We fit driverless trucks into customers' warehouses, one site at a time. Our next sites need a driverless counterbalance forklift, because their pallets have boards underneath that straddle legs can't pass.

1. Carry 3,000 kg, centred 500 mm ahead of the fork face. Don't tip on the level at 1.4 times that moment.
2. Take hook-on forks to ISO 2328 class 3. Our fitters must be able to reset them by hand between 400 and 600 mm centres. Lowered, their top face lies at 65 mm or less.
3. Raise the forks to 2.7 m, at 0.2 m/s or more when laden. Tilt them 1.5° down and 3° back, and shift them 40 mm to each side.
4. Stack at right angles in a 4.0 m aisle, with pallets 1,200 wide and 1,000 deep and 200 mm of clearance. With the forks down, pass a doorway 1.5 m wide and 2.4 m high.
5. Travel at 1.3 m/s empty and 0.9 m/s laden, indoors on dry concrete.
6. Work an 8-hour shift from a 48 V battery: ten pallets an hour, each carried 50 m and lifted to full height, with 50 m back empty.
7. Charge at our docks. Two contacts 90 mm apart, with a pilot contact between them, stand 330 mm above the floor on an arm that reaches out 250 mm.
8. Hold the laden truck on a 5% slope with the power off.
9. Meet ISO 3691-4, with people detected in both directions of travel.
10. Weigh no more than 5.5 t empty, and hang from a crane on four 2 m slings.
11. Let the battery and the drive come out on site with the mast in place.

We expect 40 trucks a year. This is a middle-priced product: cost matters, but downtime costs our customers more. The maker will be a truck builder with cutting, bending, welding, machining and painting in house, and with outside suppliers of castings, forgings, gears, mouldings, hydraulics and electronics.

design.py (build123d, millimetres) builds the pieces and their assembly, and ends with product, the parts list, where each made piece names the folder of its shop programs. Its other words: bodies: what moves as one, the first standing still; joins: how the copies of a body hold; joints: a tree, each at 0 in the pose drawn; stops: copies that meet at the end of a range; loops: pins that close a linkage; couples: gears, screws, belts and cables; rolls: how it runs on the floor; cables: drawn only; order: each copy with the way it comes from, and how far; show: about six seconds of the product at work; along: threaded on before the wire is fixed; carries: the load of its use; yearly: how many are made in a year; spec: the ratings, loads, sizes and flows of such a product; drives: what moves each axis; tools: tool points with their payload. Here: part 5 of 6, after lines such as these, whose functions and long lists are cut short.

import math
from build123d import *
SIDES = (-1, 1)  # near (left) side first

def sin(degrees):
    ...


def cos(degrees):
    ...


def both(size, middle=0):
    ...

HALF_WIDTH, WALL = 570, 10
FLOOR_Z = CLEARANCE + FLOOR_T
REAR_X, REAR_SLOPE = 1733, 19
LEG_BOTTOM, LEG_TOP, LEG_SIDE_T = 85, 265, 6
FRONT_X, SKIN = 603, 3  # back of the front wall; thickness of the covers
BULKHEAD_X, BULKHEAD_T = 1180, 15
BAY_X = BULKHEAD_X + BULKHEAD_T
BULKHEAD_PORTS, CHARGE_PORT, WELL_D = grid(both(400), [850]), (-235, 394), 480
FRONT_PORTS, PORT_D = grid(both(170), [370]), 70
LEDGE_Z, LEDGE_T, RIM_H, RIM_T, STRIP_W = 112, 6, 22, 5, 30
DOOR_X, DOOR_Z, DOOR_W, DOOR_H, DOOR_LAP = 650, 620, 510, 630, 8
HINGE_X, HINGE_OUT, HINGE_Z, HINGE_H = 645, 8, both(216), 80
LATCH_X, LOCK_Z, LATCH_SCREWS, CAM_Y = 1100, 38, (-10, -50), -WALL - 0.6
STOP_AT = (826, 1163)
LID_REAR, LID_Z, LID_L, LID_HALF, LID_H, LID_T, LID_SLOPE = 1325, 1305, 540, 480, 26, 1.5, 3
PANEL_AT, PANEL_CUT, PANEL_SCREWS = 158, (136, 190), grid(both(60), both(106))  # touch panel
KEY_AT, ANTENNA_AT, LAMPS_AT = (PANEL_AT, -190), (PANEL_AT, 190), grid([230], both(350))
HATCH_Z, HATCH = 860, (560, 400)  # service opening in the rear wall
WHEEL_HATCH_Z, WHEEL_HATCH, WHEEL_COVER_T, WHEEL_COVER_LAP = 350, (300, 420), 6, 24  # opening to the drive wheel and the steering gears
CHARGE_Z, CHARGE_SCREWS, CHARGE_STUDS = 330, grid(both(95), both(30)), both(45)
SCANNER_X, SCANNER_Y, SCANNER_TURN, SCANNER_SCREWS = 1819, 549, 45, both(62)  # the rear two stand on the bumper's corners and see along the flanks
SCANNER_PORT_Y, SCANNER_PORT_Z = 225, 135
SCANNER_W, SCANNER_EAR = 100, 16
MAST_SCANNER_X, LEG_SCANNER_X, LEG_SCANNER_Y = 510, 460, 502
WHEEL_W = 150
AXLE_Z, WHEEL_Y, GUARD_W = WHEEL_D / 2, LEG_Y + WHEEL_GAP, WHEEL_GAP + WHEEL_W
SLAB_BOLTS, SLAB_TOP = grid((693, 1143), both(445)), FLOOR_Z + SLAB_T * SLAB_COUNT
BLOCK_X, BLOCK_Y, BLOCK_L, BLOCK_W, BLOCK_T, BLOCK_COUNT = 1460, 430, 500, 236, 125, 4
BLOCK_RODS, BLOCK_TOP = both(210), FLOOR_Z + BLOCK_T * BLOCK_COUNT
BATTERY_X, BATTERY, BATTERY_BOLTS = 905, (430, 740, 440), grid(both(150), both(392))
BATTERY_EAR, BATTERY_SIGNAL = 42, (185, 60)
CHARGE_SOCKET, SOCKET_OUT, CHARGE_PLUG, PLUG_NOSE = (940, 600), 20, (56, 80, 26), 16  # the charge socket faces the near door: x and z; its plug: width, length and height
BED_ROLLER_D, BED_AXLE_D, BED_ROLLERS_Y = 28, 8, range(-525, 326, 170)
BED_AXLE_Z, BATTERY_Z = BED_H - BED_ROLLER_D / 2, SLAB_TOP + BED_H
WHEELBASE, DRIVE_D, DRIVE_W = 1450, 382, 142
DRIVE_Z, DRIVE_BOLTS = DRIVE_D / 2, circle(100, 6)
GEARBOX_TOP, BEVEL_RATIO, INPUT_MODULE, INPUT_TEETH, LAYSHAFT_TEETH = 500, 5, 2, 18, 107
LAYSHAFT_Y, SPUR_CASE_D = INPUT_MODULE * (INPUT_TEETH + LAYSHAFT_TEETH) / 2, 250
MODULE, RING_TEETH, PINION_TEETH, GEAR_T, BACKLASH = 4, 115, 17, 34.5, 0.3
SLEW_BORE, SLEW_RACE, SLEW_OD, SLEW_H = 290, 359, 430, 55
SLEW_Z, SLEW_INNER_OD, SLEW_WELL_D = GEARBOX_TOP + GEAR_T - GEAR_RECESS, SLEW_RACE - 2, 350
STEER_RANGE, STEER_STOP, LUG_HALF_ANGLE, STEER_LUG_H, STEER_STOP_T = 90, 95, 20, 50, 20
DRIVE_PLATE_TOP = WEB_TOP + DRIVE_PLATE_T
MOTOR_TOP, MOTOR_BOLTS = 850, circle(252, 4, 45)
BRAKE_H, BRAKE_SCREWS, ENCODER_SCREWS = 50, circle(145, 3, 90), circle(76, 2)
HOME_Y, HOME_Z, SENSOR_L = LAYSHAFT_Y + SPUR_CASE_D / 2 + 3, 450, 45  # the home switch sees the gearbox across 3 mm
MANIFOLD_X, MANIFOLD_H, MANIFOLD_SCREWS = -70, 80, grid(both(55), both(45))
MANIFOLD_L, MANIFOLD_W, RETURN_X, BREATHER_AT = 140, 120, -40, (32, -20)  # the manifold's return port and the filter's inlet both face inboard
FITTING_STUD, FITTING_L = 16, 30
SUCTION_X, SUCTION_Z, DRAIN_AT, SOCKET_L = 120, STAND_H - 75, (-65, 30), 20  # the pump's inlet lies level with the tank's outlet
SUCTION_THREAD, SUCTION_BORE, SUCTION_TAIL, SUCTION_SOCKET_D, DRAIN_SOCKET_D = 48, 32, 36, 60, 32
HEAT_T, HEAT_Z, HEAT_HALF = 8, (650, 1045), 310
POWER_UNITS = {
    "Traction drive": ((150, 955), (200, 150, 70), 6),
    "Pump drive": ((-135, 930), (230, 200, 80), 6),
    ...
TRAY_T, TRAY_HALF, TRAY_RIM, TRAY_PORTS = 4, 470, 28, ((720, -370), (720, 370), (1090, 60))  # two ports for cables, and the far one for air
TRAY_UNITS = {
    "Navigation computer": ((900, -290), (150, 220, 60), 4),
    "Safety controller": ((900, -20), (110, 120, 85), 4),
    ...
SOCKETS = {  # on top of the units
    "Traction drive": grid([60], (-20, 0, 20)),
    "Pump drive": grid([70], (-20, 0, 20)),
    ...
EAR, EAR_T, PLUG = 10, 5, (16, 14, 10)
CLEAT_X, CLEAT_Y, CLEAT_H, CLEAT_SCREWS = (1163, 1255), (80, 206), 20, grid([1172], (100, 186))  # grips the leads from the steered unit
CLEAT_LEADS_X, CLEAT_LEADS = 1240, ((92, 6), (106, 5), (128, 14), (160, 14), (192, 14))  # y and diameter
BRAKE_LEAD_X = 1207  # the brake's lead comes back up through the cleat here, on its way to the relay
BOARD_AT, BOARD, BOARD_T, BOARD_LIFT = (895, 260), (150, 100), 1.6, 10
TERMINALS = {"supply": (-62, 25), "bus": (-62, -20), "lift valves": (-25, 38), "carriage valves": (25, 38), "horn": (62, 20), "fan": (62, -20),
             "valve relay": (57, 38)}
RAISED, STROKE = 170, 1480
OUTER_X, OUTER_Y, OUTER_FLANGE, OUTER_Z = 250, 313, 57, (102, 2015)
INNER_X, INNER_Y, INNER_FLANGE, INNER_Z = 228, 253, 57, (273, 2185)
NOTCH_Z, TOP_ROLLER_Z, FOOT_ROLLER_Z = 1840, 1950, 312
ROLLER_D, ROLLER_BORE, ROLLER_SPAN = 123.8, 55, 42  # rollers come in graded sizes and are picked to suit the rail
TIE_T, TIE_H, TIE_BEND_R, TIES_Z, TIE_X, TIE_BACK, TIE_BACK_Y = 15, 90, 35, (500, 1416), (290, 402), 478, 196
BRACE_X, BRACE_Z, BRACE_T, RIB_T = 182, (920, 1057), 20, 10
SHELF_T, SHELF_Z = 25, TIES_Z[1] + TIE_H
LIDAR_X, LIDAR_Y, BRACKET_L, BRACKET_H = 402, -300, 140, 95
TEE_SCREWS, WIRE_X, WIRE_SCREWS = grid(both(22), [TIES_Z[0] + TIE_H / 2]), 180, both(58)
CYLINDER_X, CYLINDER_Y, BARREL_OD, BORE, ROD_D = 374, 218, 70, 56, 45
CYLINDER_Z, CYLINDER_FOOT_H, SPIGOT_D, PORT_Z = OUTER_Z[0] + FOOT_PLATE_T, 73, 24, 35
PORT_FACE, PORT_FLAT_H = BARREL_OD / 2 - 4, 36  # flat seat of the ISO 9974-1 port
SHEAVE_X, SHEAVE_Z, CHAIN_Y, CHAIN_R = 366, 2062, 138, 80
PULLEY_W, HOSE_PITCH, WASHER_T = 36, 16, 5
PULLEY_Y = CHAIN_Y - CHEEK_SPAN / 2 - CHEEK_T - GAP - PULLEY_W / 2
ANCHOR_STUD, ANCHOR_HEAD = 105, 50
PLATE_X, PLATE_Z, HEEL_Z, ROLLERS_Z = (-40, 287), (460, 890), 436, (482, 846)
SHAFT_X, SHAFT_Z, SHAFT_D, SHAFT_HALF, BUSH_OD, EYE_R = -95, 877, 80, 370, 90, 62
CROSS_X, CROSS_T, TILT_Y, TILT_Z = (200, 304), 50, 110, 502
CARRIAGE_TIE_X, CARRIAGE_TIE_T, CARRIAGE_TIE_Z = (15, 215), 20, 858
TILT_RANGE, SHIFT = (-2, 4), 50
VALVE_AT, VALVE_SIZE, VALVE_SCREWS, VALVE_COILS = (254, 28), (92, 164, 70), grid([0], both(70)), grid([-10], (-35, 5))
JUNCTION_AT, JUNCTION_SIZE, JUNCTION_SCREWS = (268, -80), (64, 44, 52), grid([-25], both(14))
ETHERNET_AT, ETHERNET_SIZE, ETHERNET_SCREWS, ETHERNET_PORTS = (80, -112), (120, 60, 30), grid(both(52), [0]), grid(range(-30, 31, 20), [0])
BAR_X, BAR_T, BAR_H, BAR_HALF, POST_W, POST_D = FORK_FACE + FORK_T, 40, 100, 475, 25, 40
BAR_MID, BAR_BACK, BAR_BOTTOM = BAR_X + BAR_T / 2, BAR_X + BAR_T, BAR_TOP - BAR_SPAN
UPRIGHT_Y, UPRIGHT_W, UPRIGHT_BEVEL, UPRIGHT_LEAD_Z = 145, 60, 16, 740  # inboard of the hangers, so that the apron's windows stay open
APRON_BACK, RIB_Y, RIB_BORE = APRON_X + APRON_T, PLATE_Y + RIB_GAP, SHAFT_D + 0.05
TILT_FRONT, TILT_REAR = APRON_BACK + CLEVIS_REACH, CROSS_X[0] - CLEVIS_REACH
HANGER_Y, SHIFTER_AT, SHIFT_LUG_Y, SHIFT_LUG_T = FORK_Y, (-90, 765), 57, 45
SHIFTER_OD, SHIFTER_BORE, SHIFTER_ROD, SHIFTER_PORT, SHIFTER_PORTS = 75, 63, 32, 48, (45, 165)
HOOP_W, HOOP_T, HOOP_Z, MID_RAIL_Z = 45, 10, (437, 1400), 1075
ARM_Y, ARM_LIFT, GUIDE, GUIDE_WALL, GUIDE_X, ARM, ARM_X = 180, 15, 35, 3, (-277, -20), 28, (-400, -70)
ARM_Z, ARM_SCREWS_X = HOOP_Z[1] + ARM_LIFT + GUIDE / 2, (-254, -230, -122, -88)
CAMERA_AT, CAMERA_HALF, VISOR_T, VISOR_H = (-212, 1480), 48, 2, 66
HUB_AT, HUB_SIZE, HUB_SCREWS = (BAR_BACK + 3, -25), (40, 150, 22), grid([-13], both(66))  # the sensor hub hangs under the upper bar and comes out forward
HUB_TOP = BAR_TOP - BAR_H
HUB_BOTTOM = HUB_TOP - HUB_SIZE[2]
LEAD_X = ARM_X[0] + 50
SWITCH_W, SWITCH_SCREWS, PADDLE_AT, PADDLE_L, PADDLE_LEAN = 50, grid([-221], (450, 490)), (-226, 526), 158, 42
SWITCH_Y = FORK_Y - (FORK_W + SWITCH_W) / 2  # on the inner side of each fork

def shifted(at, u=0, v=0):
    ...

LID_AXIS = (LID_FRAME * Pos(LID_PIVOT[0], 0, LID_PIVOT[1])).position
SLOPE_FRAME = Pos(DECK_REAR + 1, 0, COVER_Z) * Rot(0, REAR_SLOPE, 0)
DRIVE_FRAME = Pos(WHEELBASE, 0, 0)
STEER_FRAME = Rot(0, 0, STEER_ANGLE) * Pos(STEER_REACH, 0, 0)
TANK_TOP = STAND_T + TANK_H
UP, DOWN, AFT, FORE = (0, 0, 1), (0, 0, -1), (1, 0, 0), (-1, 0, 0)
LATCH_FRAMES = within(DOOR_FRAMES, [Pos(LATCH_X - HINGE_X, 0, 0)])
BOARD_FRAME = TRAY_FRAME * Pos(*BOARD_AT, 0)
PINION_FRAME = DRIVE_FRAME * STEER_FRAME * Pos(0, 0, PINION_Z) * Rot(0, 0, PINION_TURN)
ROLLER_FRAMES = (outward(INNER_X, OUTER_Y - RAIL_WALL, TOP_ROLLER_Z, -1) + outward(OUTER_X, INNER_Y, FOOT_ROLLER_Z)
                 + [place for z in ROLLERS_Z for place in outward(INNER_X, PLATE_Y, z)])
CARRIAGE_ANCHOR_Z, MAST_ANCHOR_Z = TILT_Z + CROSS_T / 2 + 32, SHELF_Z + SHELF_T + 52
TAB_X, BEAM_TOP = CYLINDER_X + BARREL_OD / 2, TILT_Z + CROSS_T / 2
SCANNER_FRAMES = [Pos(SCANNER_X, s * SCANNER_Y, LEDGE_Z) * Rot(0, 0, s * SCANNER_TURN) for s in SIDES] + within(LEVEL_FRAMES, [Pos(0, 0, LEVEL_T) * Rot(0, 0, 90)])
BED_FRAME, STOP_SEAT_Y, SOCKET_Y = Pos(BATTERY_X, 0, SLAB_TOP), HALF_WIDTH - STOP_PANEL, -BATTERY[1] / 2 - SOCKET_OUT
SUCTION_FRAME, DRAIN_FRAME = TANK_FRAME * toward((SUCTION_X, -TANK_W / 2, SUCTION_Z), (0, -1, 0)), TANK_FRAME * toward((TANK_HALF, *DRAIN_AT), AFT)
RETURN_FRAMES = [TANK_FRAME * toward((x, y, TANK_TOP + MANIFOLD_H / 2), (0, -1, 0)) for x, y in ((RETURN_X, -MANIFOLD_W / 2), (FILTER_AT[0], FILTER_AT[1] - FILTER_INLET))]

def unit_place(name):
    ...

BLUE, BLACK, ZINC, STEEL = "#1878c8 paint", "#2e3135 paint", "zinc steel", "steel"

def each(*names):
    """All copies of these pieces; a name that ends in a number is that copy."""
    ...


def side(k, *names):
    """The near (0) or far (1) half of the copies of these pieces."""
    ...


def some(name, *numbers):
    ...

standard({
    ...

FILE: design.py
    "Rod bolt": (2, "ISO4762 M16x55"), "Anchor locknut": (4, "ISO4032 M16"), "Anchor nut": (4, "ISO4032 M16"), "Valve screw": (2, "ISO4762 M8x80"),
    "Junction box screw": (2, "ISO4762 M4x60"), "Pad screw": (6, "ISO10642 M5x16"), "Shift barrel bolt": (1, "ISO4017 M16x50"), "Shift rod bolt": (1, "ISO4017 M16x65"),
    "Keeper screw": (4, "ISO4762 M10x75"), "Switch screw": (4, "ISO4762 M5x60"), "Backrest bolt": (4, "ISO4017 M12x30"), "Arm screw": (8, "ISO4762 M6x10"),
    "Camera screw": (2, "ISO4762 M5x10"), "Flag screw": (4, "ISO4762 M6x16"), "Sensor hub screw": (2, "ISO4762 M5x30"), "Hose clamp screw": (4, "ISO4762 M5x30"),
    "Hinge foot nut": (8, "ISO7040 M5"), "Door hinge nut": (8, "ISO7040 M5"), "Fan guard screw": (4, "ISO7380 M4x12"), "Wheel cover screw": (6, "ISO7380 M6x16"),
    "Stub axle bolt": (12, "ISO4762 M12x40"), "Roller bed screw": (4, "ISO4762 M6x35"), "Steering lug bolt": (2, "ISO4762 M10x150"), "Steering stop bolt": (4, "ISO4762 M12x70"),
    "Tank top screw": (6, "ISO4762 M6x25"), "Lead cleat screw": (2, "ISO4762 M4x25"), "Levelling stud": (9, "ROD M8x45"), "Levelling nut": (9, "ISO4032 M8"),
    "Levelling locknut": (9, "ISO4032 M8"), "Filter screw": (2, "ISO4762 M8x16"), "Carriage switch screw": (2, "ISO4762 M5x40"),
})


# ---------------------------------------------------------------- What moves

HANDS = ("left", "right")
OUT = [(0, s, 0) for s in SIDES]
IN = OUT[::-1]
ACROSS = (0, 1, 0)
ROLLER_ON = ["frame"] * 2 + ["inner mast"] * 2 + ["carriage"] * 4
LIFT_RANGE = (-RAISED, STROKE - RAISED)

BODIES = {
    "frame": each("Floor"),
    "steering carrier": each("Slewing inner ring", "Inner ring bolt", "Ring gear", "Gearbox case", "Traction stator", "Traction motor bolt", "Brake", "Brake screw",
                             "Traction encoder", "Encoder screw", "Steering lug", "Steering lug bolt"),
    "drive wheel": each("Drive wheel", "Gearbox output", "Wheel bolt"),
    "layshaft": each("Gearbox layshaft"),
    "traction rotor": each("Traction rotor", "Gearbox input"),
    "steering pinion": each("Steering shaft", "Pinion", "End washer-1", "End screw-1"),
    "inner mast": each("Inner rail left", "Inner rail right", "Rail lip", "Inner facing", "Inner tie", "Head pad", "Head plate", "Head screw", "Rod bolt", "Cheek", "Sheave bearing inner",
                       "Sheave spacer", "Sheave pin", "Piston", "Piston seal", "Guide tape", "Piston rod", "Piston bolt", "Bonded seal", "Carriage stop")
    + some("End washer", 2, 3) + some("End screw", 2, 3) + some("Roller pin", 3, 4) + some("Roller shim", 3, 4) + some("Roller hub", 3, 4),
    "carriage": each("Roller plate", "Carriage beam", "Carriage tie", "Carriage valves", "Valve screw", "Junction box", "Junction box screw", "Height encoder", "Height encoder screw",
                     "Carriage pin", "Carriage switch", "Carriage switch screw")
    + side(0, "Clevis lug", "Clevis pin", "Pin flag", "Flag screw", "Bush", "Grease nipple") + side(1, "Roller shim", "Roller hub", "Chain anchor", "Anchor nut", "Anchor locknut"),
    "apron": each("Apron", "Apron rib", "Apron stiffener", "Tilt shaft", "Thrust washer", "Thrust shim", "Set screw", "Slide pad", "Pad screw", "Shift barrel", "Shift barrel bolt")
    + side(1, "Clevis lug", "Clevis pin", "Pin flag", "Flag screw"),
    "fork frame": each("Upper bar", "Lower bar", "End post", "Upright", "Hanger", "Shift lug", "Shift rod", "Shift rod bolt", "Keeper", "Keeper screw", "Fork", "Fork pin", "Pallet switch",
                       "Switch screw", "Backrest hoop", "Backrest bolt", "Backrest rail", "Slat", "Cable duct", "Arm block", "Arm guide", "Sensor arm", "Arm screw", "Load sensor",
                       "Camera rail", "Visor", "Pallet camera", "Camera screw", "Sensor hub", "Sensor hub screw", "Weld nut") + some("Sensor nut", 2, 3) + side(1, "Bush", "Grease nipple"),
    "lid": each("Lid", "Lid hinge leaf", "Hinge leaf screw", "Handle", "Handle screw"),
    **{f"roller {k + 1}": [ring_copy] for k, ring_copy in enumerate(each("Roller ring"))},
    **{f"bed roller {k + 1}": [roller_copy] for k, roller_copy in enumerate(each("Bed roller"))},
}
for k, hand in enumerate(HANDS):
    BODIES |= {
        f"{hand} wheel": side(k, "Wheel hub", "Tyre", "Wheel bearing cup", "Hub seal", "Hub cap", "Hub cap screw"),
        f"{hand} sheave": side(k, "Sheave", "Sheave bearing outer"),
        f"{hand} hose pulley": side(k, "Hose pulley"),
        f"{hand} tilt barrel": side(k, "Tilt barrel"),
        f"{hand} tilt rod": side(k, "Tilt rod"),
        f"{hand} paddle": side(k, "Pallet paddle"),
        f"{hand} door": side(k, "Door", "Door hinge moving leaf", "Door hinge screw", "Door hinge nut", "Latch case", "Latch screw"),
        f"{hand} latch": side(k, "Latch barrel", "Latch cam", "Cam screw"),
    }


def joint(name, kind, on, at, axis, moves=None, **more):
    return {"name": name, "type": kind, "on": on, "moves": moves or name, "at": at, "axis": axis, **more}


JOINTS = [
    joint("steering", "hinge", "frame", (WHEELBASE, 0, SLEW_Z + SLEW_H / 2), UP, "steering carrier", range=both(STEER_RANGE)),
    joint("steering pinion", "hinge", "frame", PINION_FRAME.position, UP),
    joint("traction", "hinge", "steering carrier", (WHEELBASE, 0, DRIVE_Z), ACROSS, "drive wheel"),
    joint("layshaft", "hinge", "steering carrier", (WHEELBASE, LAYSHAFT_Y, GEARBOX_TOP - 100), UP),
    joint("traction rotor", "hinge", "steering carrier", (WHEELBASE, 0, GEARBOX_TOP), UP),
    joint("lift", "slide", "frame", (OUTER_X, 0, TOP_ROLLER_Z), UP, "inner mast", range=LIFT_RANGE),
    joint("carriage", "slide", "inner mast", (INNER_X, 0, sum(ROLLERS_Z) / 2), UP, range=LIFT_RANGE),
    joint("tilt", "hinge", "carriage", (SHAFT_X, 0, SHAFT_Z), ACROSS, "apron", range=TILT_RANGE),
    joint("side shift", "slide", "apron", (SHAFT_X, 0, SHAFT_Z), ACROSS, "fork frame", range=both(SHIFT)),
    joint("lid", "hinge", "frame", LID_AXIS, ACROSS, range=(0, 90 - LID_SLOPE), holds_by=["Lid hinge foot-1", "Lid hinge leaf-1"]),
    *[joint(f"roller {k + 1}", "hinge", on, (place * Pos(0, 0, ROLLER_SPAN / 2)).position, ACROSS) for k, (on, place) in enumerate(zip(ROLLER_ON, ROLLER_FRAMES))],
    *[joint(f"bed roller {k + 1}", "hinge", "frame", (BATTERY_X, y, SLAB_TOP + BED_AXLE_Z), AFT) for k, y in enumerate(BED_ROLLERS_Y)],
]
for k, (hand, s) in enumerate(zip(HANDS, SIDES)):
    JOINTS += [
        joint(f"{hand} wheel", "hinge", "frame", (0, s * (WHEEL_Y + WHEEL_W / 2), AXLE_Z), ACROSS),
        joint(f"{hand} sheave", "hinge", "inner mast", (SHEAVE_X, s * CHAIN_Y, SHEAVE_Z), ACROSS),
        joint(f"{hand} hose pulley", "hinge", "inner mast", (SHEAVE_X, s * PULLEY_Y, SHEAVE_Z), ACROSS),
        joint(f"{hand} tilt barrel", "hinge", "carriage", (TILT_REAR, s * TILT_Y, TILT_Z), ACROSS),
        joint(f"{hand} tilt rod", "slide", f"{hand} tilt barrel", (TILT_REAR - 140, s * TILT_Y, TILT_Z), FORE),
        joint(f"{hand} paddle", "hinge", "fork frame", (PADDLE_AT[0], s * SWITCH_Y, PADDLE_AT[1]), (0, -1, 0), range=(0, 34), holds_by="load"),
        joint(f"{hand} door", "hinge", "frame", (HINGE_X, s * (HALF_WIDTH + HINGE_OUT), DOOR_Z), (0, 0, s), range=(0, 180), after={f"{hand} latch": 90}, holds_by="hand"),
        joint(f"{hand} latch", "hinge", f"{hand} door", (LATCH_FRAMES[k] * Pos(0, 0, LOCK_Z)).position, ACROSS, range=(0, 90), holds_by=side(k, "Latch case", "Latch barrel")),
    ]

COUPLES = [
    {"follows": "steering pinion", "drive": "steering", "ratio": -RING_TEETH / PINION_TEETH, "between": each("Pinion", "Ring gear")},
    {"follows": "layshaft", "drive": "traction", "ratio": BEVEL_RATIO, "between": each("Gearbox layshaft", "Gearbox output"), "unit": True},
    {"follows": "traction rotor", "drive": "layshaft", "ratio": -LAYSHAFT_TEETH / INPUT_TEETH, "between": each("Gearbox input", "Gearbox layshaft")},
    {"follows": "carriage", "drive": "lift", "ratio": 1, "cable": True},  # the chains double the stroke; the sheaves that they turn are free hinges
]


# ---------------------------------------------------------------- Joins

def joined(how, these, those):
    """Each of these with each of those."""
    return [[a, b, how] for a in these for b in those]


def paired(how, these, those):
    """These with those, in step; one of those may take several of these."""
    return [[a, those[k * len(those) // len(these)], how] for k, a in enumerate(these)]


OUTER_RAILS, INNER_RAILS = each("Outer rail left", "Outer rail right"), each("Inner rail left", "Inner rail right")
SIDE_WALLS, TANK_WALLS, ROLLER_PINS = each("Side wall", "Side wall right"), each("Tank port wall", "Tank wall"), each("Roller pin", "Carriage pin")
# Welds are MAG fillets, but roller pins and uprights are welded through their bevels, and the rail lips right through: from the roller's side first,
# then gouged and filled from the back, ground flush on both faces and tested by ultrasound. The mast's channels are preheated for welding, and its stages then straightened.
# The foot plate is welded right through too, capped with a 12 x 16 fillet above and ground flush below. Each barrel is welded right through to its foot.
JOINS = (
    joined("weld", SIDE_WALLS + each("Leg side", "Axle plate", "Mast seat", "Sill", "Bulkhead", "Drive web", "Rear wall"), each("Floor"))
    + joined("weld", each("Sill", "Front beam", "Bulkhead", "Rear wall"), SIDE_WALLS)
    + joined("weld", each("Drive web"), each("Bulkhead", "Rear wall")) + joined("weld", each("Axle plate"), each("Sill")) + joined("weld", each("Brace lug"), each("Front beam"))
    + [join for name in ("Mast seat", "Leg top", "Wheel guard") for join in paired("weld", each(name), each("Axle plate"))]
    + [join for name in ("Leg top", "Wheel guard") for join in paired("weld", each(name), each("Leg side"))]
    + [join for name in ("Leg top", "Leg side", "Top rail", "Cleat", "Ledge") for join in paired("weld", each(name), SIDE_WALLS)]
    + joined("weld", each("Ledge"), each("Rear wall")) + paired("weld", each("Ledge rim"), each("Ledge")) + paired("glue", each("Safety edge"), each("Ledge rim"))
    + joined("weld", each("Curb"), each("Hood")) + joined("snap", each("Grommet"), each("Front wall")) + joined("snap", each("Tray grommet"), each("Tray"))
    + joined("weld", TANK_WALLS, each("Tank base", "Tank rim")) + joined("weld", each("Tank wall", "Suction socket", "Drain socket"), each("Tank port wall"))
    + paired("press", each("Stub axle"), each("Axle plate")) + [join for name in ("Wheel bearing cup", "Hub seal") for join in paired("press", each(name), each("Wheel hub"))]
    + paired("glue", each("Tyre"), each("Wheel hub")) + joined("press", each("Traction rotor"), each("Gearbox input")) + joined("press", each("Charge plug"), each("Battery"))
    + joined("weld", each("Outer tie", "Top band", "Foot plate"), OUTER_RAILS)
    + [join for name in ("Outer facing", "Mast foot", "Brace") for join in paired("weld", each(name), OUTER_RAILS)] + paired("weld", each("Brace rib"), each("Brace"))
    + joined("weld", each("Anchor shelf"), ["Outer tie-2"]) + joined("weld", each("Clamp tab"), each("Anchor shelf"))
    + joined("weld", each("Inner tie"), INNER_RAILS) + [join for name in ("Rail lip", "Inner facing", "Head pad", "Carriage stop") for join in paired("weld", each(name), INNER_RAILS)]
    + paired("weld", ROLLER_PINS, OUTER_RAILS + INNER_RAILS + 2 * each("Roller plate")) + paired("press", each("Roller hub"), ROLLER_PINS)
    + paired("weld", each("Cylinder foot"), each("Barrel")) + paired("weld", each("Cylinder collar"), each("Barrel"))
    + [join for name in ("Gland bush", "Rod wiper seal") for join in paired("press", each(name), each("Gland"))] + paired("snap", each("Piston seal"), each("Piston"))
    + joined("weld", each("Cheek"), each("Head plate")) + paired("press", each("Sheave bearing outer"), each("Sheave"))
    + joined("weld", each("Carriage beam", "Carriage tie"), each("Roller plate")) + paired("weld", each("Clevis lug"), each("Carriage beam", "Apron"))
    + joined("weld", each("Apron rib"), each("Apron", "Apron stiffener")) + joined("weld", each("Apron stiffener"), each("Apron"))
    + paired("press", each("Bush"), each("Roller plate", "Hanger")) + paired("weld", each("Pin flag"), each("Clevis pin"))
    + joined("weld", each("End post", "Upright"), each("Upper bar", "Lower bar")) + joined("weld", each("Hanger", "Shift lug"), each("Upper bar"))
    + joined("weld", each("Slat", "Cable duct"), each("Backrest hoop", "Backrest rail")) + joined("weld", each("Backrest rail", "Arm block"), each("Backrest hoop"))
    + paired("weld", each("Arm guide"), each("Arm block")) + paired("weld", each("Weld nut"), each("Arm guide")) + joined("weld", each("Arm guide", "Visor"), each("Camera rail"))
)


# ---------------------------------------------------------------- Order of assembly

def put(names, way=None, travel=300):
    return [{"put": names, **({"from": way, "travel": travel} if way else {})}]


def led(names, *moves):
    return [{"put": names, "path": moves}]


def sides(name, ways=OUT, travel=300):
    """The near copies, then the far ones, each from its own side."""
    return [step for k in (0, 1) for step in put(side(k, *name.split(" + ")), ways[k], travel)]


def group(name, steps):
    return [{"group": name, "steps": steps}]


def roller(number, way, travel=60):
    return put(some("Roller shim", number), way, travel) + put(some("Roller hub", number) + some("Roller ring", number), way, travel)


def pinned_plate(k):
    """The pins are welded in and ground flush before the beam and the tie cover their backs."""
    name = f"{HANDS[k]} roller plate"
    return group(name, put(side(k, "Roller plate")) + put(some("Carriage pin", k + 1, k + 3), OUT[k], 50)) + put([f"@{name}"], OUT[k], 50)


def clevis_pin(number, s):
    moves = (0, -68 * s, 0), (0, 0, -150)
    return (group(f"pin {number}", put(some("Clevis pin", number)) + put(some("Pin flag", number), (0, -s, 0), 20)) + led([f"@pin {number}"], *moves)
            + led(some("Flag screw", number), *moves))


LID_UP, SLOPE_UP = (sin(LID_SLOPE), 0, cos(LID_SLOPE)), (sin(REAR_SLOPE), 0, cos(REAR_SLOPE))
LID_DOWN, SLOPE_DOWN = (tuple(-v for v in way) for way in (LID_UP, SLOPE_UP))

CHASSIS = (
    put(each("Floor")) + put(each("Sill"), UP) + put(each("Axle plate"), UP) + put(each("Mast seat"), UP) + put(each("Bulkhead"), UP) + put(each("Drive web"), UP, 1000)
    + put(each("Rear wall"), AFT) + put(SIDE_WALLS[:1], OUT[0]) + put(SIDE_WALLS[1:], OUT[1]) + sides("Leg side")
    + put(each("Front beam"), UP, 500) + put(each("Brace lug"), FORE) + put(each("Leg top"), FORE, 600)
    + put(each("Wheel guard"), FORE) + put(each("Top rail"), UP) + put(each("Cleat"), UP) + sides("Ledge") + put(each("Ledge rim"), DOWN, 60)
    + sides("Stub axle", IN, 200) + sides("Stub axle bolt", IN, 60)
)
WHEELS = []
for k, hand in enumerate(HANDS):
    WHEELS += group(f"{hand} wheel", put(side(k, "Wheel hub")) + put(side(k, "Tyre"), OUT[k], 170)
                    + put(some("Wheel bearing cone", 2 * k + 1) + some("Wheel bearing cup", 2 * k + 1), IN[k], 80) + put(side(k, "Hub seal"), IN[k], 50)
                    + put(some("Wheel bearing cone", 2 * k + 2) + some("Wheel bearing cup", 2 * k + 2), OUT[k], 70)) + put([f"@{hand} wheel"], OUT[k], 190)
WHEELS += sides("Locknut", travel=60) + sides("Hub cap", travel=30) + sides("Hub cap screw", travel=40)

BALLAST = [step for copy in each("Floor ballast") for step in put([copy], UP, 1250)] + put(each("Ballast bolt"), UP, 1250)
BALLAST += [step for n, copy in enumerate(each("Rear ballast")) for step in led([copy], (0, 0, 520), (0, -70 * SIDES[n % 2], 0), (0, 0, 700))]
BALLAST += put(each("Ballast rod"), UP, 1250) + led(each("Roller bed", "Bed roller"), (0, 0, 40), (0, -1100, 0)) + put(each("Roller bed screw"), UP, 1000)
PUMP = (
    group("pump", put(each("Pump motor")) + put(each("Gear pump"), DOWN, 60) + put(each("Pump bolt"), DOWN, 150) + put(each("Pump stand"), DOWN, 200) + put(each("Pump motor bolt"), UP, 350))
    + led(["@pump"], (0, 0, 40), (0, 70, 0), (0, 0, 700))
)
TANK = (
    group("tank", put(each("Tank base")) + put(TANK_WALLS[:1], OUT[0]) + put(TANK_WALLS[1:], OUT[1]) + put(each("Suction socket"), OUT[0], 30) + put(each("Drain socket"), AFT, 30)
          + put(each("Tank rim"), UP, 50) + put(each("Suction strainer"), OUT[0], 220) + put(each("Drain plug"), AFT, 30) + put(each("Tank gasket"), UP, 50) + put(each("Tank top"), UP, 50)
          + put(each("Tank top screw", "Lift manifold"), UP, 50) + put(each("Manifold screw"), UP, 160) + put(each("Return filter", "Filler breather"), UP, 460)
          + put(each("Filter screw"), UP, 120) + put(each("Return fitting"), OUT[0], 120))
    + led(["@tank"], (0, 0, 40), (0, -70, 0), (0, 0, 700)) + put(each("Ballast nut"), UP, 700)
)
DRIVE_UNIT = group(
    "drive unit",
    put(each("Gearbox case", "Gearbox output", "Gearbox layshaft", "Gearbox input")) + put(each("Drive wheel"), OUT[0], 340) + put(each("Wheel bolt"), OUT[0], 250)
    + put(each("Ring gear"), UP, 50) + put(each("Slewing inner ring", "Slewing outer ring"), UP, 50) + put(each("Inner ring bolt"), UP, 130) + put(each("Drive plate"), UP, 50)
    + put(each("Outer ring bolt"), UP, 70) + put(each("Traction stator", "Traction rotor"), UP, 200) + put(each("Traction motor bolt"), UP, 450)
    + put(each("Steering lug", "Steering stop"), UP, 350) + put(each("Steering lug bolt", "Steering stop bolt"), UP, 450) + put(each("Brake"), UP, 100)
    + put(each("Brake screw"), UP, 110) + put(each("Traction encoder"), UP, 50) + put(each("Encoder screw"), UP, 60)
    + group("steering motor", put(each("Steering motor", "Steering shaft")) + put(each("Pinion"), DOWN, 50) + put(["End washer-1"], DOWN, 20) + put(["End screw-1"], DOWN, 40))
    + put(["@steering motor"], UP, 500) + put(each("Steering motor screw"), UP, 350),
) + put(["@drive unit"], UP, 1300) + put(each("Drive plate bolt"), UP, 750)
ELECTRICS = (
    group("power panel", put(each("Heat plate")) + put(each(*POWER_UNITS), AFT, 100) + put(each("Power unit screw"), AFT, 100))
    + led(["@power panel"], (5, 0, 0), (0, 0, 700)) + put(each("Heat plate screw"), AFT, 60)
    + put(each("Battery"), OUT[0], 1100) + led(each("Battery chock"), (0, -50, 0), (0, 0, 60), (0, -200, 0)) + put(each("Battery bolt"), UP, 1000) + put(each("Charge plug"), OUT[0], 220)
    + group("control tray", put(each("Tray")) + put(each("Tray grommet"), UP, 30) + put(each("Lead cleat", *TRAY_UNITS), UP, 100) + put(each("Lead cleat screw", "Tray unit screw"), UP, 100)
            + put(each("Board spacer"), UP, 100) + put(each("Interface board"), UP, 100) + put(each("Board screw"), UP, 100))
    + put(["@control tray"], UP) + put(each("Tray screw"), UP) + led(each("Front wall"), (-150, 0, 0), (0, 0, 1100)) + put(each("Front wall screw"), FORE, 100) + put(each("Grommet"), FORE, 100)
)
FRONT_SCANNERS = [step for names in (each("Levelling stud"), each("Levelling nut"), each("Scanner plate"), each("Levelling locknut"), each("Safety scanner")[2:], each("Scanner screw")[4:])
                  for step in put(names, UP, 250)]
OUTER_MAST = (
    put(each("Outer tie-1")) + put(each("Outer rail left"), FORE) + put(each("Outer rail right"), FORE) + put(["Roller pin-1"], IN[0], 80) + put(["Roller pin-2"], IN[1], 80)
    + put(each("Outer tie-2", "Top band", "Foot plate"), AFT, 400)
    + put(each("Outer facing"), FORE, 50) + sides("Mast foot + Brace", travel=100) + sides("Brace rib", travel=100) + put(each("Anchor shelf"), AFT, 150) + put(each("Clamp tab"), AFT, 150)
    + roller(1, IN[0]) + roller(2, IN[1])
)
INNER_MAST = group(
    "inner mast",
    put(["Inner tie-1"]) + put(INNER_RAILS, FORE, 50) + put(some("Inner tie", 2, 3) + each("Head pad"), AFT, 50) + sides("Rail lip", travel=50) + put(each("Inner facing", "Carriage stop"), FORE, 50)
    + put(["Roller pin-3"], OUT[0], 60) + put(["Roller pin-4"], OUT[1], 60) + roller(3, OUT[0]) + roller(4, OUT[1]),
)
CYLINDERS = [step for k, s in enumerate(SIDES) for step in led(side(k, "U-bolt"), (-23, 0, 0), (0, -60 * s, 0), (-300, 0, 0))]
for k, hand in enumerate(HANDS):
    CYLINDERS += group(
        f"{hand} cylinder",
        put(side(k, "Barrel")) + put(side(k, "Cylinder foot"), DOWN, 40) + put(side(k, "Cylinder collar"), UP, 40)
        + group(f"{hand} ram", put(side(k, "Piston")) + put(side(k, "Piston seal"), DOWN, 40) + [{"put": side(k, "Guide tape"), "in_place": "wound"}]
                + put(side(k, "Piston rod"), UP, 40) + put(side(k, "Bonded seal"), DOWN, 40) + put(side(k, "Piston bolt"), DOWN, 110))
        + put([f"@{hand} ram"], UP, 1500) + group(f"{hand} gland", put(side(k, "Gland")) + put(side(k, "Gland bush"), UP, 40) + put(side(k, "Rod wiper seal"), UP, 20))
        + put([f"@{hand} gland"], UP, 420) + put(side(k, "Vent plug"), IN[k], 20))
HEAD = put(each("Head plate")) + put(each("Cheek"), DOWN, 50)
for k, hand in enumerate(HANDS):
    HEAD += (group(f"{hand} sheave", put(side(k, "Sheave")) + put(side(k, "Sheave bearing inner", "Sheave bearing outer"), OUT[k], 60)
                   + put(some("Sheave spacer", 2 * k + 1), IN[k], 30) + put(some("Sheave spacer", 2 * k + 2), OUT[k], 30))
             + put([f"@{hand} sheave"], DOWN, 150) + put(side(k, "Hose pulley"), DOWN, 170) + put(side(k, "Sheave pin"), OUT[k], 200)
             + led(some("End washer", k + 2), (0, -10 * SIDES[k], 0), (0, 0, -120)) + led(some("End screw", k + 2), (0, -35 * SIDES[k], 0), (0, 0, -120)))
APRON = group("apron", put(each("Apron")) + put(each("Apron rib") + side(1, "Clevis lug"), AFT, 100) + put(each("Apron stiffener"), AFT, 100) + put(each("Slide pad"), FORE, 30)
              + put(each("Pad screw"), FORE, 30) + put(each("Shift barrel", "Shift rod"), AFT, 100) + put(each("Shift barrel bolt"), OUT[0], 250))

FORK_FRAME = group("fork frame", put(each("Upper bar")) + sides("End post", travel=50) + put(each("Lower bar"), FORE, 60) + put(each("Upright"), FORE, 60)
                   + put(each("Hanger", "Shift lug"), AFT, 50) + put(["Bush-3"], OUT[0], 250) + put(["Bush-4"], OUT[1], 250))
CARRIAGE = group(
    "carriage",
    put(each("Carriage beam")) + pinned_plate(0) + pinned_plate(1) + put(each("Carriage tie"), UP, 80) + put(side(0, "Clevis lug"), FORE, 400)
    + put(each("Height encoder", "Carriage switch"), AFT, 300) + led(each("Height encoder screw"), (0, 0, -40), (200, 0, 0)) + led(each("Carriage switch screw"), (0, 0, -60), (300, 0, 0))
    + [step for n in range(5, 9) for step in roller(n, OUT[1 - n % 2])]
    + put(["Bush-1"], OUT[0], 60) + put(["Bush-2"], OUT[1], 60) + put(each("Carriage valves", "Junction box"), AFT, 150) + put(each("Valve screw", "Junction box screw"), UP, 400)
    + put(side(1, "Anchor locknut"), AFT, 60) + put(side(1, "Chain anchor"), UP, 500) + put(side(1, "Anchor nut"), DOWN, 60)
    + APRON + put(["@apron"], FORE, 200) + put(each("Thrust washer"), UP, 130) + put(each("Thrust shim"), UP, 130)
    + FORK_FRAME + put(["@fork frame"], FORE, 200) + put(each("Tilt shaft"), OUT[0], 900) + put(each("Set screw", "Grease nipple"), UP, 40)
    + led(each("Shift rod bolt"), (0, 70, 0), (0, 0, -150), (0, -150, 0), (-250, 0, 0)) + put(each("Keeper"), AFT, 60) + put(each("Keeper screw"), AFT, 120)
    + sides("Tilt barrel + Tilt rod", (DOWN, DOWN), 200)
    + [step for n in range(4) for step in clevis_pin(n + 1, SIDES[n % 2])],
)
MAST = group(
    "mast",
    OUTER_MAST + CYLINDERS + INNER_MAST + put(["@inner mast"], DOWN, 2150) + put(["@left cylinder"], UP, 2150) + put(["@right cylinder"], UP, 2150)
    + put(each("U-bolt nut"), AFT, 120) + sides("Port fitting", IN, 60) + put(side(0, "Anchor locknut"), AFT, 100) + put(side(0, "Chain anchor"), UP, 800) + put(side(0, "Anchor nut"), DOWN, 60)
    + put(each("Lift tee"), FORE, 400) + put(each("Tee screw"), AFT, 50)
    + put(each("Hose clamp"), AFT, 100) + put(each("Hose clamp screw"), UP, 60)
    + CARRIAGE + put(["@carriage"], DOWN, 950) + group("head", HEAD) + put(["@head"], UP, 250) + put(each("Head screw", "Rod bolt"), UP, 80)
    + group("lidar", put(each("Lidar bracket")) + put(each("Navigation lidar"), UP, 30) + put(each("Lidar screw"), DOWN, 110)) + put(["@lidar"], UP, 200) + put(each("Bracket screw"), UP, 200),
) + put(["@mast"], FORE, 800) + led(each("Mast foot bolt"), (0, 0, 100), (-900, 0, 0))
MAST += [step for k, s in enumerate(SIDES) for step in led(some("Brace shim", k + 1), (0, 0, -80), (-250, 0, 0), (0, 400 * s, 0))]
MAST += put(side(1, "Brace shim"), UP, 400) + sides("Brace bolt", travel=80) + led(each("Wire eye"), (0, 0, 40), (-600, 0, 0))
FORKS = (
    sides("Fork", travel=350) + put(each("Fork pin"), UP, 80) + sides("Pallet switch + Pallet paddle", (FORE, FORE), 100) + sides("Switch screw", IN, 80)
    + put(each("Sensor hub"), FORE, 150) + led(each("Sensor hub screw"), (0, 0, -50), (-150, 0, 0))
    + group("backrest", put(each("Backrest hoop")) + put(each("Backrest rail"), FORE, 80) + put(each("Slat"), FORE, 80) + put(each("Cable duct"), AFT, 50) + put(each("Arm block"), UP, 30)
            + put(each("Arm guide"), UP, 30) + put(each("Camera rail"), UP, 60) + put(each("Visor"), UP, 30) + sides("Weld nut", travel=20) + put(each("Sensor arm"), FORE, 240) + sides("Arm screw", travel=30)
            + put(each("Load sensor"), FORE, 60) + put(some("Sensor nut", 2, 3), FORE, 20) + put(each("Pallet camera"), FORE, 100) + sides("Camera screw", travel=30))
    + put(["@backrest"], UP, 600) + sides("Backrest bolt", travel=60)
)
COVERS = (
    sides("Stop button", travel=50) + [step for k, s in enumerate(SIDES) for step in led(side(k, "Stop contact block"), (0, -80 * s, 0), (0, 0, 300))]
    + group("hood", put(each("Hood")) + put(each("Curb"), UP, 30)
            + group("lid", put(each("Lid")) + put(each("Handle"), LID_UP, 30)
                    + [step for hinge in zip(each("Lid hinge leaf"), each("Lid hinge foot")) for step in put(list(hinge), LID_UP, 60)] + put(each("Handle screw", "Hinge leaf screw"), LID_DOWN, 50))
            + put(["@lid"], UP, 80) + put(each("Hinge foot screw"), UP, 80) + put(each("Hinge foot nut"), DOWN, 30))
    + led(["@hood"], (0, 0, 2), (-12, 0, 0), (0, 0, 300)) + put(each("Hood screw", "Eye bolt"), UP, 100)
    + group("rear cover", put(each("Rear cover")) + put(each("Touch panel", "Key switch", "Antenna", "Status lamp"), SLOPE_UP, 60)
            + put(each("Panel screw", "Key contact block", "Panel nut"), SLOPE_DOWN, 60))
    + put(["@rear cover"], SLOPE_UP, 150) + put(each("Rear cover screw"), SLOPE_UP, 60)
    + group("service cover", put(each("Service cover")) + put(each("Fan"), FORE, 30) + put(each("Fan screw"), AFT, 30) + put(each("Fan guard"), FORE, 30) + put(each("Fan guard screw"), FORE, 30))
    + put(["@service cover"], AFT) + put(each("Wheel cover"), AFT, 250) + put(each("Service cover screw", "Wheel cover screw", "Charging contacts"), AFT, 250) + put(each("Contact screw"), AFT, 250)
    + put(some("Safety scanner", 1, 2), UP, 60) + put(some("Scanner screw", 1, 2, 3, 4), UP, 150)
    + put(["Safety edge-1"], (1, -1, 0), 100) + put(["Safety edge-2"], (1, 1, 0), 100)
)
for k, hand in enumerate(HANDS):
    COVERS += group(f"{hand} door", put(side(k, "Door")) + put(side(k, "Latch case", "Latch barrel"), OUT[k], 40) + put(side(k, "Latch screw", "Latch cam"), IN[k], 40)
                    + put(side(k, "Cam screw"), IN[k], 30)
                    + [step for n in (2 * k + 1, 2 * k + 2) for step in put(some("Door hinge fixed leaf", n) + some("Door hinge moving leaf", n), OUT[k], 30)]
                    + put(side(k, "Door hinge screw"), OUT[k], 30) + put(side(k, "Door hinge nut"), IN[k], 30))
    swing = {"at": (DOOR_X + DOOR_W, SIDES[k] * HALF_WIDTH, DOOR_Z), "axis": (0, 0, -SIDES[k]), "angle": 1.2}  # the cam is hooked in first, then the hinges are laid on
    COVERS += [{"put": [f"@{hand} door"], "turn": swing, "path": [(-13, 0, 0), (0, 120 * SIDES[k], 0)]}] + put(side(k, "Wall hinge screw"), OUT[k], 120)

ORDER = CHASSIS + WHEELS + put(each("Steering home switch"), IN[1], 80) + put(["Sensor nut-1"], IN[1], 40) + BALLAST + PUMP + DRIVE_UNIT + TANK + ELECTRICS + FRONT_SCANNERS + MAST + FORKS + COVERS


# ---------------------------------------------------------------- Chains, hoses and wiring

BLACK_LEAD, RED_LEAD, MOTOR_LEAD, SIGNAL_LEAD = "black rubber", "red rubber", "orange rubber", "grey rubber"
CARRIER, INNER, CARRIAGE_BODY, FORK_BODY = "steering carrier", "inner mast", "carriage", "fork frame"


def cable(d, finish, *corners, radius=None):
    """Straight runs between corners (x, y, z, body), which are rounded; a corner without a body is on the frame."""
    spots, bodies = [Vector(c[:3]) for c in corners], [c[3] if len(c) > 3 else "frame" for c in corners]
    ways = [(b - a).normalized() for a, b in zip(spots, spots[1:])]
    through = [(bodies[0], spots[0], ways[0])]
    for body, spot, before, after in zip(bodies[1:], spots[1:], ways, ways[1:]):
        tangent = (radius or 3.2 * d) * math.tan(math.radians(before.get_angle(after)) / 2)
        through += [(body, spot - before * tangent, before), (body, spot + after * tangent, after)]
    through.append((bodies[-1], spots[-1], ways[-1]))
    return {"d": d, "finish": finish, "through": [here for k, here in enumerate(through) if k == 0 or (here[1] - through[k - 1][1]).length > 0.5]}


def on(body, *corners):
    return [(*corner, body) for corner in corners]


def socket(name, number=0):
    return tuple((unit_place(name) * Pos(*SOCKETS[name][number], {**POWER_UNITS, **TRAY_UNITS}[name][1][2])).position)


def terminal(name, beside=0):
    """A plug on the interface board."""
    return tuple((BOARD_FRAME * Pos(beside, 0, BOARD_LIFT + BOARD_T) * Pos(*TERMINALS[name], 0)).position)


def ethernet_port(number):
    """A socket of the carriage's switch."""
    return (*shifted(ETHERNET_PORTS, *ETHERNET_AT)[number], CARRIAGE_TIE_Z - ETHERNET_SIZE[2] - PLUG[2])


def rear_scanner(k, out, z):
    """A place so far out from the middle of a rear scanner, toward the bumper's corner."""
    return (*tuple((SCANNER_FRAMES[k] * Pos(out, 0, 0)).position)[:2], z)


def rise(start, level):
    return [start, (*start[:2], level)]


def jumper(d, start, end, level, finish=SIGNAL_LEAD, via=()):
    return cable(d, finish, *rise(start, level), *[(*at, level) for at in via], *rise(end, level)[::-1])


def to_drive(d, start, end, level, out=0):
    return cable(d, SIGNAL_LEAD, *rise(start, level), *rise((end[0] + 3.2 * d + out, *end[1:]), level)[::-1], end)


def under_cover(at):
    """The way out of a stud in the rear cover."""
    return [tuple((SLOPE_FRAME * Pos(*at, z)).position) for z in (-14, -55)]


def over_head(d, finish, y, before, after):
    """Up behind the mast, over a sheave and down to the carriage."""
    rear, front = SHEAVE_X + CHAIN_R, SHEAVE_X - CHAIN_R
    up, down = cable(d, finish, *before, (rear, y, SHEAVE_Z, INNER)), cable(d, finish, (front, y, SHEAVE_Z, INNER), *after)
    return {**up, "through": up["through"] + [(INNER, (SHEAVE_X, y, SHEAVE_Z + CHAIN_R), FORE)] + down["through"]}


def to_mast(start, level, dy, dz):
    """From the tray down through its near port and out through the near grommet."""
    (x, y), (port_y, port_z) = TRAY_PORTS[0], FRONT_PORTS[0]
    return [*rise(start, level), (x + dz, y + dy, level), (x + dz, y + dy, 960), (LANE_X + dz, port_y + dy, 800), (LANE_X + dz, port_y + dy, port_z + dz)]


def to_scanner(number, level, dy, dz, x, z, *plan):
    """From the safety controller out through the near grommet, down at x and on to a front scanner at height z."""
    y, port_z = FRONT_PORTS[0][0] + dy, FRONT_PORTS[0][1] + dz
    return cable(6, BLACK_LEAD, *to_mast(socket("Safety controller", number), level, dy, dz), (x, y, port_z), (x, y, z), *[(*at, z) for at in plan])


def from_manifold(dy, dz):
    """Down in front of the tank, through the bulkhead, beside the battery and out through the far grommet."""
    face, (port_y, port_z), (out_y, out_z) = BLOCK_X + MANIFOLD_X - MANIFOLD_L / 2, BULKHEAD_PORTS[1], FRONT_PORTS[1]
    return [(face, port_y + dy, VALVES_Z + dz), (1242 - dz, port_y + dy, VALVES_Z + dz), (1242 - dz, port_y + dy, port_z + dz), (1090 - dz, port_y + dy, port_z + dz),
            (1090 - dz, 460 + dy, out_z + dz), (LANE_X - dy, 460 + dy, out_z + dz), (LANE_X - dy, out_y + dy, out_z + dz)]


def up_the_mast(s, dy, dz):
    """From a grommet to the hole in the anchor shelf."""
    y, z, rear = s * FRONT_PORTS[1][0] + dy, FRONT_PORTS[1][1] + dz, SHEAVE_X + CHAIN_R
    groove = s * PULLEY_Y + math.copysign(HOSE_PITCH / 2, dy)
    return groove, [(535, y, z), (535, y, 720), (rear, groove, 1000), (rear, groove, SHELF_Z + SHELF_T + 30)]


def charge_lead(d, finish, y, z, beside):
    """From a charging contact through the bulkhead, along behind the battery, and up in a free loop inside the near door to the plug."""
    (port_y, port_z), x, plug_y = CHARGE_PORT, CHARGE_SOCKET[0] + beside, SOCKET_Y - CHARGE_PLUG[1]
    slot_x, loop_y, level = BULKHEAD_X - 40, plug_y - 55, port_z + beside
    return cable(d, finish, (CHARGE_X, y, CHARGE_Z), (1676, y, CHARGE_Z), (1676, y - 70, z), (1632, port_y, z), (1350, port_y, z), (1240, port_y, level),
                 (slot_x, port_y, level), (slot_x, loop_y, level), (x, loop_y, level), (x, loop_y, CHARGE_SOCKET[1]), (x, plug_y, CHARGE_SOCKET[1]))


def arched(start, lead, finish, *onward):
    """From the steered unit in a free arch to the cleat, and down to the traction drive or onward; the arch takes the steering's twist."""
    (y, d), (x0, y0, z0) = lead, start
    fixed = cable(d, finish, (CLEAT_LEADS_X, y, CLEAT_TOP + 15), *(onward or [(CLEAT_LEADS_X, y, TRACTION_TOP)]))
    return {**fixed, "through": [(CARRIER, start, UP), (CARRIER, (x0, y0, z0 + 20), UP), *fixed["through"]]}


LANE_X, PANEL_X, VALVES_Z, PUMP_Z = 665, BAY_X + HEAT_T + 30, BLOCK_TOP + TANK_TOP + MANIFOLD_H / 2, BLOCK_TOP + SUCTION_Z
CLEAT_TOP, TRACTION_TOP, CHARGE_X = BRACE_Z[1] + TRAY_T + CLEAT_H, 1030, REAR_X + WHEEL_COVER_T - 20
BATTERY_TOP, OUTLET = BATTERY_Z + BATTERY[2], (SUCTION_FRAME * Pos(0, 0, SOCKET_L + SUCTION_TAIL)).position
TEE_X, TEE_Z = TIE_BACK - TIE_T - 20, TEE_SCREWS[0][1]
VALVE_FACE, VALVE_PORTS_Z, FRONT_STRAND = VALVE_AT[0] - VALVE_SIZE[0] / 2, BEAM_TOP + 58, SHEAVE_X - CHAIN_R
VALVE_TOP, JUNCTION_TOP = BEAM_TOP + VALVE_SIZE[2], BEAM_TOP + JUNCTION_SIZE[2]
DUCT_X, RETURN_ENDS = BAR_BACK + 14, [tuple((frame * Pos(0, 0, FITTING_L)).position) for frame in RETURN_FRAMES]
STEER_AT = tuple((DRIVE_FRAME * STEER_FRAME).position)[:2]

# Two leaf chains LH1244, each drawn as two strands side by side
CHAINS = [over_head(17, "#2a3345 paint", y, [(SHEAVE_X + CHAIN_R, y, MAST_ANCHOR_Z + ANCHOR_HEAD)], on(CARRIAGE_BODY, (FRONT_STRAND, y, CARRIAGE_ANCHOR_Z + ANCHOR_HEAD)))
          for s in SIDES for y in both(8.4, s * CHAIN_Y)]

HOSES = [
    # Tank to pump, pump to manifold, manifold to return filter and to the lift cylinders' tee
    # The suction hose has a 32 mm bore and is flooded: 34 l/min run through it at 0.7 m/s.
    cable(42, BLACK_LEAD, *[(x, y, PUMP_Z) for x, y in ((OUTLET.X, OUTLET.Y), (OUTLET.X, 190), (1615, 60), (1615, -122), (BLOCK_X, -200), (BLOCK_X, 64 - BLOCK_Y))]),
    cable(20, BLACK_LEAD, (BLOCK_X - 16, -BLOCK_Y - 59, PUMP_Z), (1375, -BLOCK_Y - 59, PUMP_Z), (1375, -280, PUMP_Z), (1318, -170, 680), (1318, 150, 680), (1375, 280, 720), (1375, 280, VALVES_Z),
          (1375, BLOCK_Y - 60, VALVES_Z)),
    # The return hose is a half turn of 72 mm radius, 370 long, with a straight for the ferrule at each end.
    cable(20, BLACK_LEAD, RETURN_ENDS[0], *[(x, 215, z) for x, _, z in RETURN_ENDS], RETURN_ENDS[1], radius=72),
    cable(20, BLACK_LEAD, *from_manifold(0, -12), (540, FRONT_PORTS[1][0], 358), (TEE_X, 0, 358), (TEE_X, 0, TEE_Z - 62)),
    *[cable(16, BLACK_LEAD, (TEE_X, s * 52, TEE_Z - 25), (TEE_X, s * 104, TEE_Z - 25), (CYLINDER_X, s * 104, CYLINDER_Z + PORT_Z),
            (CYLINDER_X, s * (CYLINDER_Y - PORT_FACE - 30), CYLINDER_Z + PORT_Z)) for s in SIDES],
    # Carriage valves to both ends of the tilt and shift cylinders
    *[cable(10, BLACK_LEAD, *on(CARRIAGE_BODY, (VALVE_FACE, s * y, VALVE_PORTS_Z), (x + 60, s * y, VALVE_PORTS_Z)), *on(f"{hand} tilt barrel", *rise((x, s * TILT_Y, TILT_Z + 48), VALVE_PORTS_Z)[::-1]))
      for hand, s in zip(HANDS, SIDES) for x, y in ((TILT_REAR - 60, 48), (TILT_REAR - 155, 32))],
    *[cable(10, BLACK_LEAD, *on(CARRIAGE_BODY, (VALVE_FACE, y, VALVE_PORTS_Z), (120, y, VALVE_PORTS_Z)), *on("apron", (60, port - RIB_Y, SHIFTER_AT[1]), (SHIFTER_AT[0] + SHIFTER_PORT, port - RIB_Y, SHIFTER_AT[1])))
      for y, port in zip(both(16), SHIFTER_PORTS)],
]
for dy in both(9):  # pressure and return to the carriage valves
    groove, way_up = up_the_mast(1, dy, 14)
    HOSES.append(over_head(12, BLACK_LEAD, groove, from_manifold(dy, 14) + way_up, on(CARRIAGE_BODY, (FRONT_STRAND, groove, VALVE_TOP))))

POWER = [
    cable(14, RED_LEAD, (1045, -280, BATTERY_TOP + 40), (1045, -280, 880), (1130, -385, 850), (PANEL_X, -385, 850), (PANEL_X, -385, 740), (PANEL_X, -225, 740)),  # battery to fuse
    cable(14, BLACK_LEAD, (1000, -310, BATTERY_TOP + 40), (1000, -310, 880), (1110, -415, 850), (PANEL_X, -415, 850), (PANEL_X, -415, 670), (PANEL_X, -200, 670), (PANEL_X, -200, 720)),  # battery to minus stud
    cable(14, RED_LEAD, (PANEL_X, -115, 740), (PANEL_X, -45, 740)),  # fuse to contactor
    cable(14, RED_LEAD, (1260, -32, 775), (1260, -32, 830)),  # contactor to pump drive
    cable(14, RED_LEAD, (1255, 10, 775), (1255, 10, 810), (1255, 70, 848), (1255, 70, 880)),  # contactor to traction drive
    cable(8, RED_LEAD, (PANEL_X, 25, 740), (PANEL_X, 90, 740)),  # contactor to steering drive
    cable(14, BLACK_LEAD, (PANEL_X, -190, 760), (PANEL_X, -190, 830)),  # minus to the pump drive
    cable(14, BLACK_LEAD, (PANEL_X, -20, 920), (PANEL_X, 50, 920)),  # and on to the traction drive
    cable(8, BLACK_LEAD, (PANEL_X, 140, 880), (PANEL_X, 140, 825)),  # and to the steering drive
    charge_lead(12, RED_LEAD, CHARGE_STUDS[0], 330, 14), charge_lead(5, SIGNAL_LEAD, 0, 305, 0), charge_lead(12, BLACK_LEAD, CHARGE_STUDS[1], 270, -14),  # charging, and its pilot
    cable(8, BLACK_LEAD, socket("Main fuse"), (1325, -130, 740), (1325, -130, 1170), *rise(socket("Converter", 0), 1170)[::-1]),  # two cores
    cable(5, BLACK_LEAD, *[tuple((SLOPE_FRAME * Pos(x, KEY_AT[1], -40)).position) for x in (KEY_AT[0] - 20, 60)], (1260, -120, 1188), *rise(socket("Converter", 2), 1188)[::-1]),  # key switch
    to_drive(5, tuple((SLOPE_FRAME * Pos(KEY_AT[0] - 8, KEY_AT[1], -SKIN - 50)).position), socket("Pump drive", 0), 1130, out=30),  # key switch to the drives' precharge
    *[arched((WHEELBASE + 122, dy, MOTOR_TOP), lead, MOTOR_LEAD) for dy, lead in zip((-28, 0, 28), CLEAT_LEADS[2:])],
    *[cable(14, MOTOR_LEAD, (BLOCK_X - 140, d - BLOCK_Y, 1078), (1240 + d, d - BLOCK_Y, 1078), (1240 + d, -200, 1078), (1240 + d, -200, 1030)) for d in (-18, 0, 18)],
    cable(12, MOTOR_LEAD, *rise((*STEER_AT, DRIVE_PLATE_TOP + 315), 1000), (1311, STEER_AT[1], 1000), (1311, 165, 1000), (1311, 165, 790), socket("Steering drive", 0)),
    jumper(8, socket("Converter", 1), socket("Terminal strip", 11), 1150, BLACK_LEAD, via=[(1000, 190)]),
    *[jumper(6, socket("Terminal strip", way), end, level, BLACK_LEAD) for way, end, level in (
        (10, terminal("supply"), 1130), (5, socket("Safety controller", 2), 1168), (0, socket("Navigation computer", 0), 1152),
        (1, socket("Network switch", 3), 1160), (2, socket("Wireless client", 1), 1176))],
    jumper(4, socket("Valve relay", 1), terminal("valve relay"), 1176, BLACK_LEAD, via=[(900, 335)]),  # flat twin of 1 mm2, to the relay's contacts and back
]

SIGNALS = [
    jumper(6, socket("Navigation computer", 3), socket("Network switch", 1), 1142),
    jumper(6, socket("Wireless client", 0), socket("Network switch", 7), 1120),
    jumper(6, socket("Safety controller", 5), socket("Network switch", 2), 1167),
    cable(6, SIGNAL_LEAD, *[tuple((SLOPE_FRAME * Pos(x, -60, -18)).position) for x in (PANEL_AT - PANEL_CUT[0] / 2 + 1, 50)], *rise(socket("Network switch", 6), 1238)[::-1]),
    jumper(6, socket("Navigation computer", 1), terminal("bus"), 1192),  # CAN
    to_drive(6, socket("Navigation computer", 4), socket("Pump drive", 2), 1200),
    cable(6, SIGNAL_LEAD, (PANEL_X, -20, 990), (PANEL_X, 50, 990)),  # CAN, key and safe torque off, from drive to drive
    cable(6, SIGNAL_LEAD, (PANEL_X, 200, 880), (PANEL_X, 200, 825)),
    jumper(6, socket("Navigation computer", 5), (BATTERY_X + BATTERY_SIGNAL[0], BATTERY_SIGNAL[1], BATTERY_TOP + 20), 1184),  # the battery's CAN
    jumper(5, socket("Safety controller", 12), socket("Valve relay", 0), 1200),
    to_drive(5, socket("Safety controller", 10), socket("Traction drive", 0), 1176),  # the encoders' safe channels
    to_drive(5, socket("Safety controller", 11), socket("Steering drive", 1), 1192, out=30),
    jumper(5, socket("Safety controller", 7), (1225, 70, 1030), 1208),  # safe torque off
    to_drive(5, socket("Safety controller", 6), socket("Contactor"), 1216),
    arched((WHEELBASE, -18, MOTOR_TOP + BRAKE_H + 36), CLEAT_LEADS[0], SIGNAL_LEAD),  # encoder
    arched((WHEELBASE - 30, 45, MOTOR_TOP + BRAKE_H), CLEAT_LEADS[1], BLACK_LEAD, *[(x, CLEAT_LEADS[1][0], TRACTION_TOP + 10) for x in (CLEAT_LEADS_X, BRAKE_LEAD_X)],
           (BRAKE_LEAD_X, CLEAT_LEADS[1][0], 1200), *rise(socket("Brake relay", 0), 1200)[::-1]),  # brake to its relay's contacts
    jumper(5, socket("Brake relay", 2), (1225, 230, TRACTION_TOP), 1200, BLACK_LEAD),  # and from them to the traction drive's brake output
    jumper(5, socket("Safety controller", 14), socket("Brake relay", 1), 1208),  # the relay's coil and feedback
    cable(3, BLACK_LEAD, (WHEELBASE, HOME_Y + SENSOR_L, HOME_Z), (WHEELBASE, 310, HOME_Z), (1201, 306, HOME_Z), (1201, 306, 630), (PANEL_X, 230, 660), (PANEL_X, 230, 715)),
    *[cable(5, SIGNAL_LEAD, (STOP_AT[0], s * (STOP_SEAT_Y - 50), STOP_AT[1]), (STOP_AT[0], s * 450, STOP_AT[1]), (STOP_AT[0], s * 450, 1224),
            *rise(socket("Safety controller", k), 1224)[::-1]) for k, s in enumerate(SIDES)],
    *[cable(6, SIGNAL_LEAD, rear_scanner(k, -50, SCANNER_PORT_Z), rear_scanner(k, -85, SCANNER_PORT_Z),
            (SCANNER_X - 85 * cos(SCANNER_TURN), s * SCANNER_PORT_Y, SCANNER_PORT_Z), (1690, s * SCANNER_PORT_Y, SCANNER_PORT_Z), *[(1690, 190, SCANNER_PORT_Z)] * (s < 0), (1655, 235 + s * 6, SCANNER_PORT_Z),
            (1655, 235 + s * 6, 1150), (1300, 235 + s * 6, 1232), *rise(socket("Safety controller", 3 + k), 1232)[::-1]) for k, s in enumerate(SIDES)],
    *[cable(4, BLACK_LEAD, *rise(rear_scanner(k, 66, LEDGE_Z), 130), rear_scanner(k, 50, 130)) for k in (0, 1)],
    *[jumper(5, terminal("lift valves", du), (BLOCK_X + MANIFOLD_X + dx, BLOCK_Y, VALVES_Z + MANIFOLD_H / 2 + 55), level, BLACK_LEAD)
      for du, dx, level in ((-4, -22, 1244), (4, 22, 1218))],
    jumper(5, terminal("horn"), socket("Horn"), 1252, BLACK_LEAD),
    cable(4, BLACK_LEAD, *rise(terminal("fan"), 1252), (1380, 130, 1252), (1690, 130, 1120), *rise((REAR_X - 20, 45, HATCH_Z + 60), 1080)[::-1]),
    cable(5, BLACK_LEAD, *to_mast(socket("Network switch", 4), 1208, -18, -6), (540, -188, 364), (440, -270, 330), (345, -295, 460), (345, -295, 1860), (446, -242, 1940),
          (450, -242, 2118), (450, -278, 2118), (LIDAR_X + 31, -278, 2118)),
    *[to_scanner(number, level, dy, dz, 572, LEG_TOP + 35, (572, s * 400), (LEG_SCANNER_X, s * 400), (LEG_SCANNER_X, s * (LEG_SCANNER_Y - SCANNER_W / 2)))
      for s, number, level, dy, dz in zip(SIDES, (8, 9), (1176, 1168), (0, 16), (-20, -12))],
    to_scanner(13, 1200, 24, 4, MAST_SCANNER_X + 29, FLOOR_Z + 35, (MAST_SCANNER_X + 29, -SCANNER_W / 2)),
    cable(5, BLACK_LEAD, *rise(socket("Wireless client", 2), 1168), (1390, -150, 1168), *under_cover(ANTENNA_AT)[::-1]),  # coaxial
    *[cable(4, BLACK_LEAD, *rise(socket("Navigation computer", number), 1148), (*via, 1148), *under_cover(at)[::-1]) for number, via, at in zip((6, 2), ((1400, -385), (1600, -230)), LAMPS_AT)],
    cable(1.5, STEEL, (WIRE_X, 0, FLOOR_Z + 39), (WIRE_X, 0, CARRIAGE_TIE_Z - 112, CARRIAGE_BODY)),  # the height encoder's wire
    cable(6, BLACK_LEAD, *on(FORK_BODY, *rise((DUCT_X, 0, HUB_TOP), CAMERA_AT[1]), (CAMERA_AT[0] + 22, 0, CAMERA_AT[1]))),
    *[cable(3, BLACK_LEAD, *on(FORK_BODY, *rise((DUCT_X, s * 6, HUB_TOP), HOOP_Z[1] + 7), (DUCT_X, s * 150, HOOP_Z[1] + 7), (BAR_X - 20, s * 150, HOOP_Z[1] + 7),
                               (LEAD_X, s * ARM_Y, HOOP_Z[1] + 7), (LEAD_X, s * ARM_Y, ARM_Z), (LEAD_X - 10, s * ARM_Y, ARM_Z))) for s in SIDES],
    *[cable(4, BLACK_LEAD, *on(FORK_BODY, *rise((BAR_X - 10, s * SWITCH_Y, PADDLE_AT[1] + 14), 556), (BAR_MID, s * SWITCH_Y, 576), (BAR_MID, s * SWITCH_Y, UPRIGHT_LEAD_Z), (BAR_MID, s * 90, UPRIGHT_LEAD_Z),
                               *rise((HUB_AT[0], HUB_AT[1] + s * 30, HUB_BOTTOM), UPRIGHT_LEAD_Z)[::-1])) for s in SIDES],
    # From the junction box to the valve coils and to the carriage's switch; from that to the height encoder and the sensor hub
    *[cable(5, BLACK_LEAD, *on(CARRIAGE_BODY, *rise((JUNCTION_AT[0] - dx, JUNCTION_AT[1] + 14, JUNCTION_TOP), level), *rise((*coil, VALVE_TOP + 55), level)[::-1]))
      for coil, dx, level in zip(shifted(VALVE_COILS, *VALVE_AT), (12, 2), (675, 690))],

    cable(6, BLACK_LEAD, *on(CARRIAGE_BODY, *rise((JUNCTION_AT[0] - 10, -94, JUNCTION_TOP), 772), *rise(ethernet_port(2), 772)[::-1])),
    cable(6, BLACK_LEAD, *on(CARRIAGE_BODY, *rise(ethernet_port(3), 796), (WIRE_X, ETHERNET_AT[1], 796), (WIRE_X, -48, 796))),
    cable(6, BLACK_LEAD, *on(CARRIAGE_BODY, *rise(ethernet_port(0), 796), (-15, ETHERNET_AT[1], 796), (-15, ETHERNET_AT[1], 850)),
          *on(FORK_BODY, (-15, -70, 935), *rise((DUCT_X, -70, HUB_TOP), 935)[::-1])),
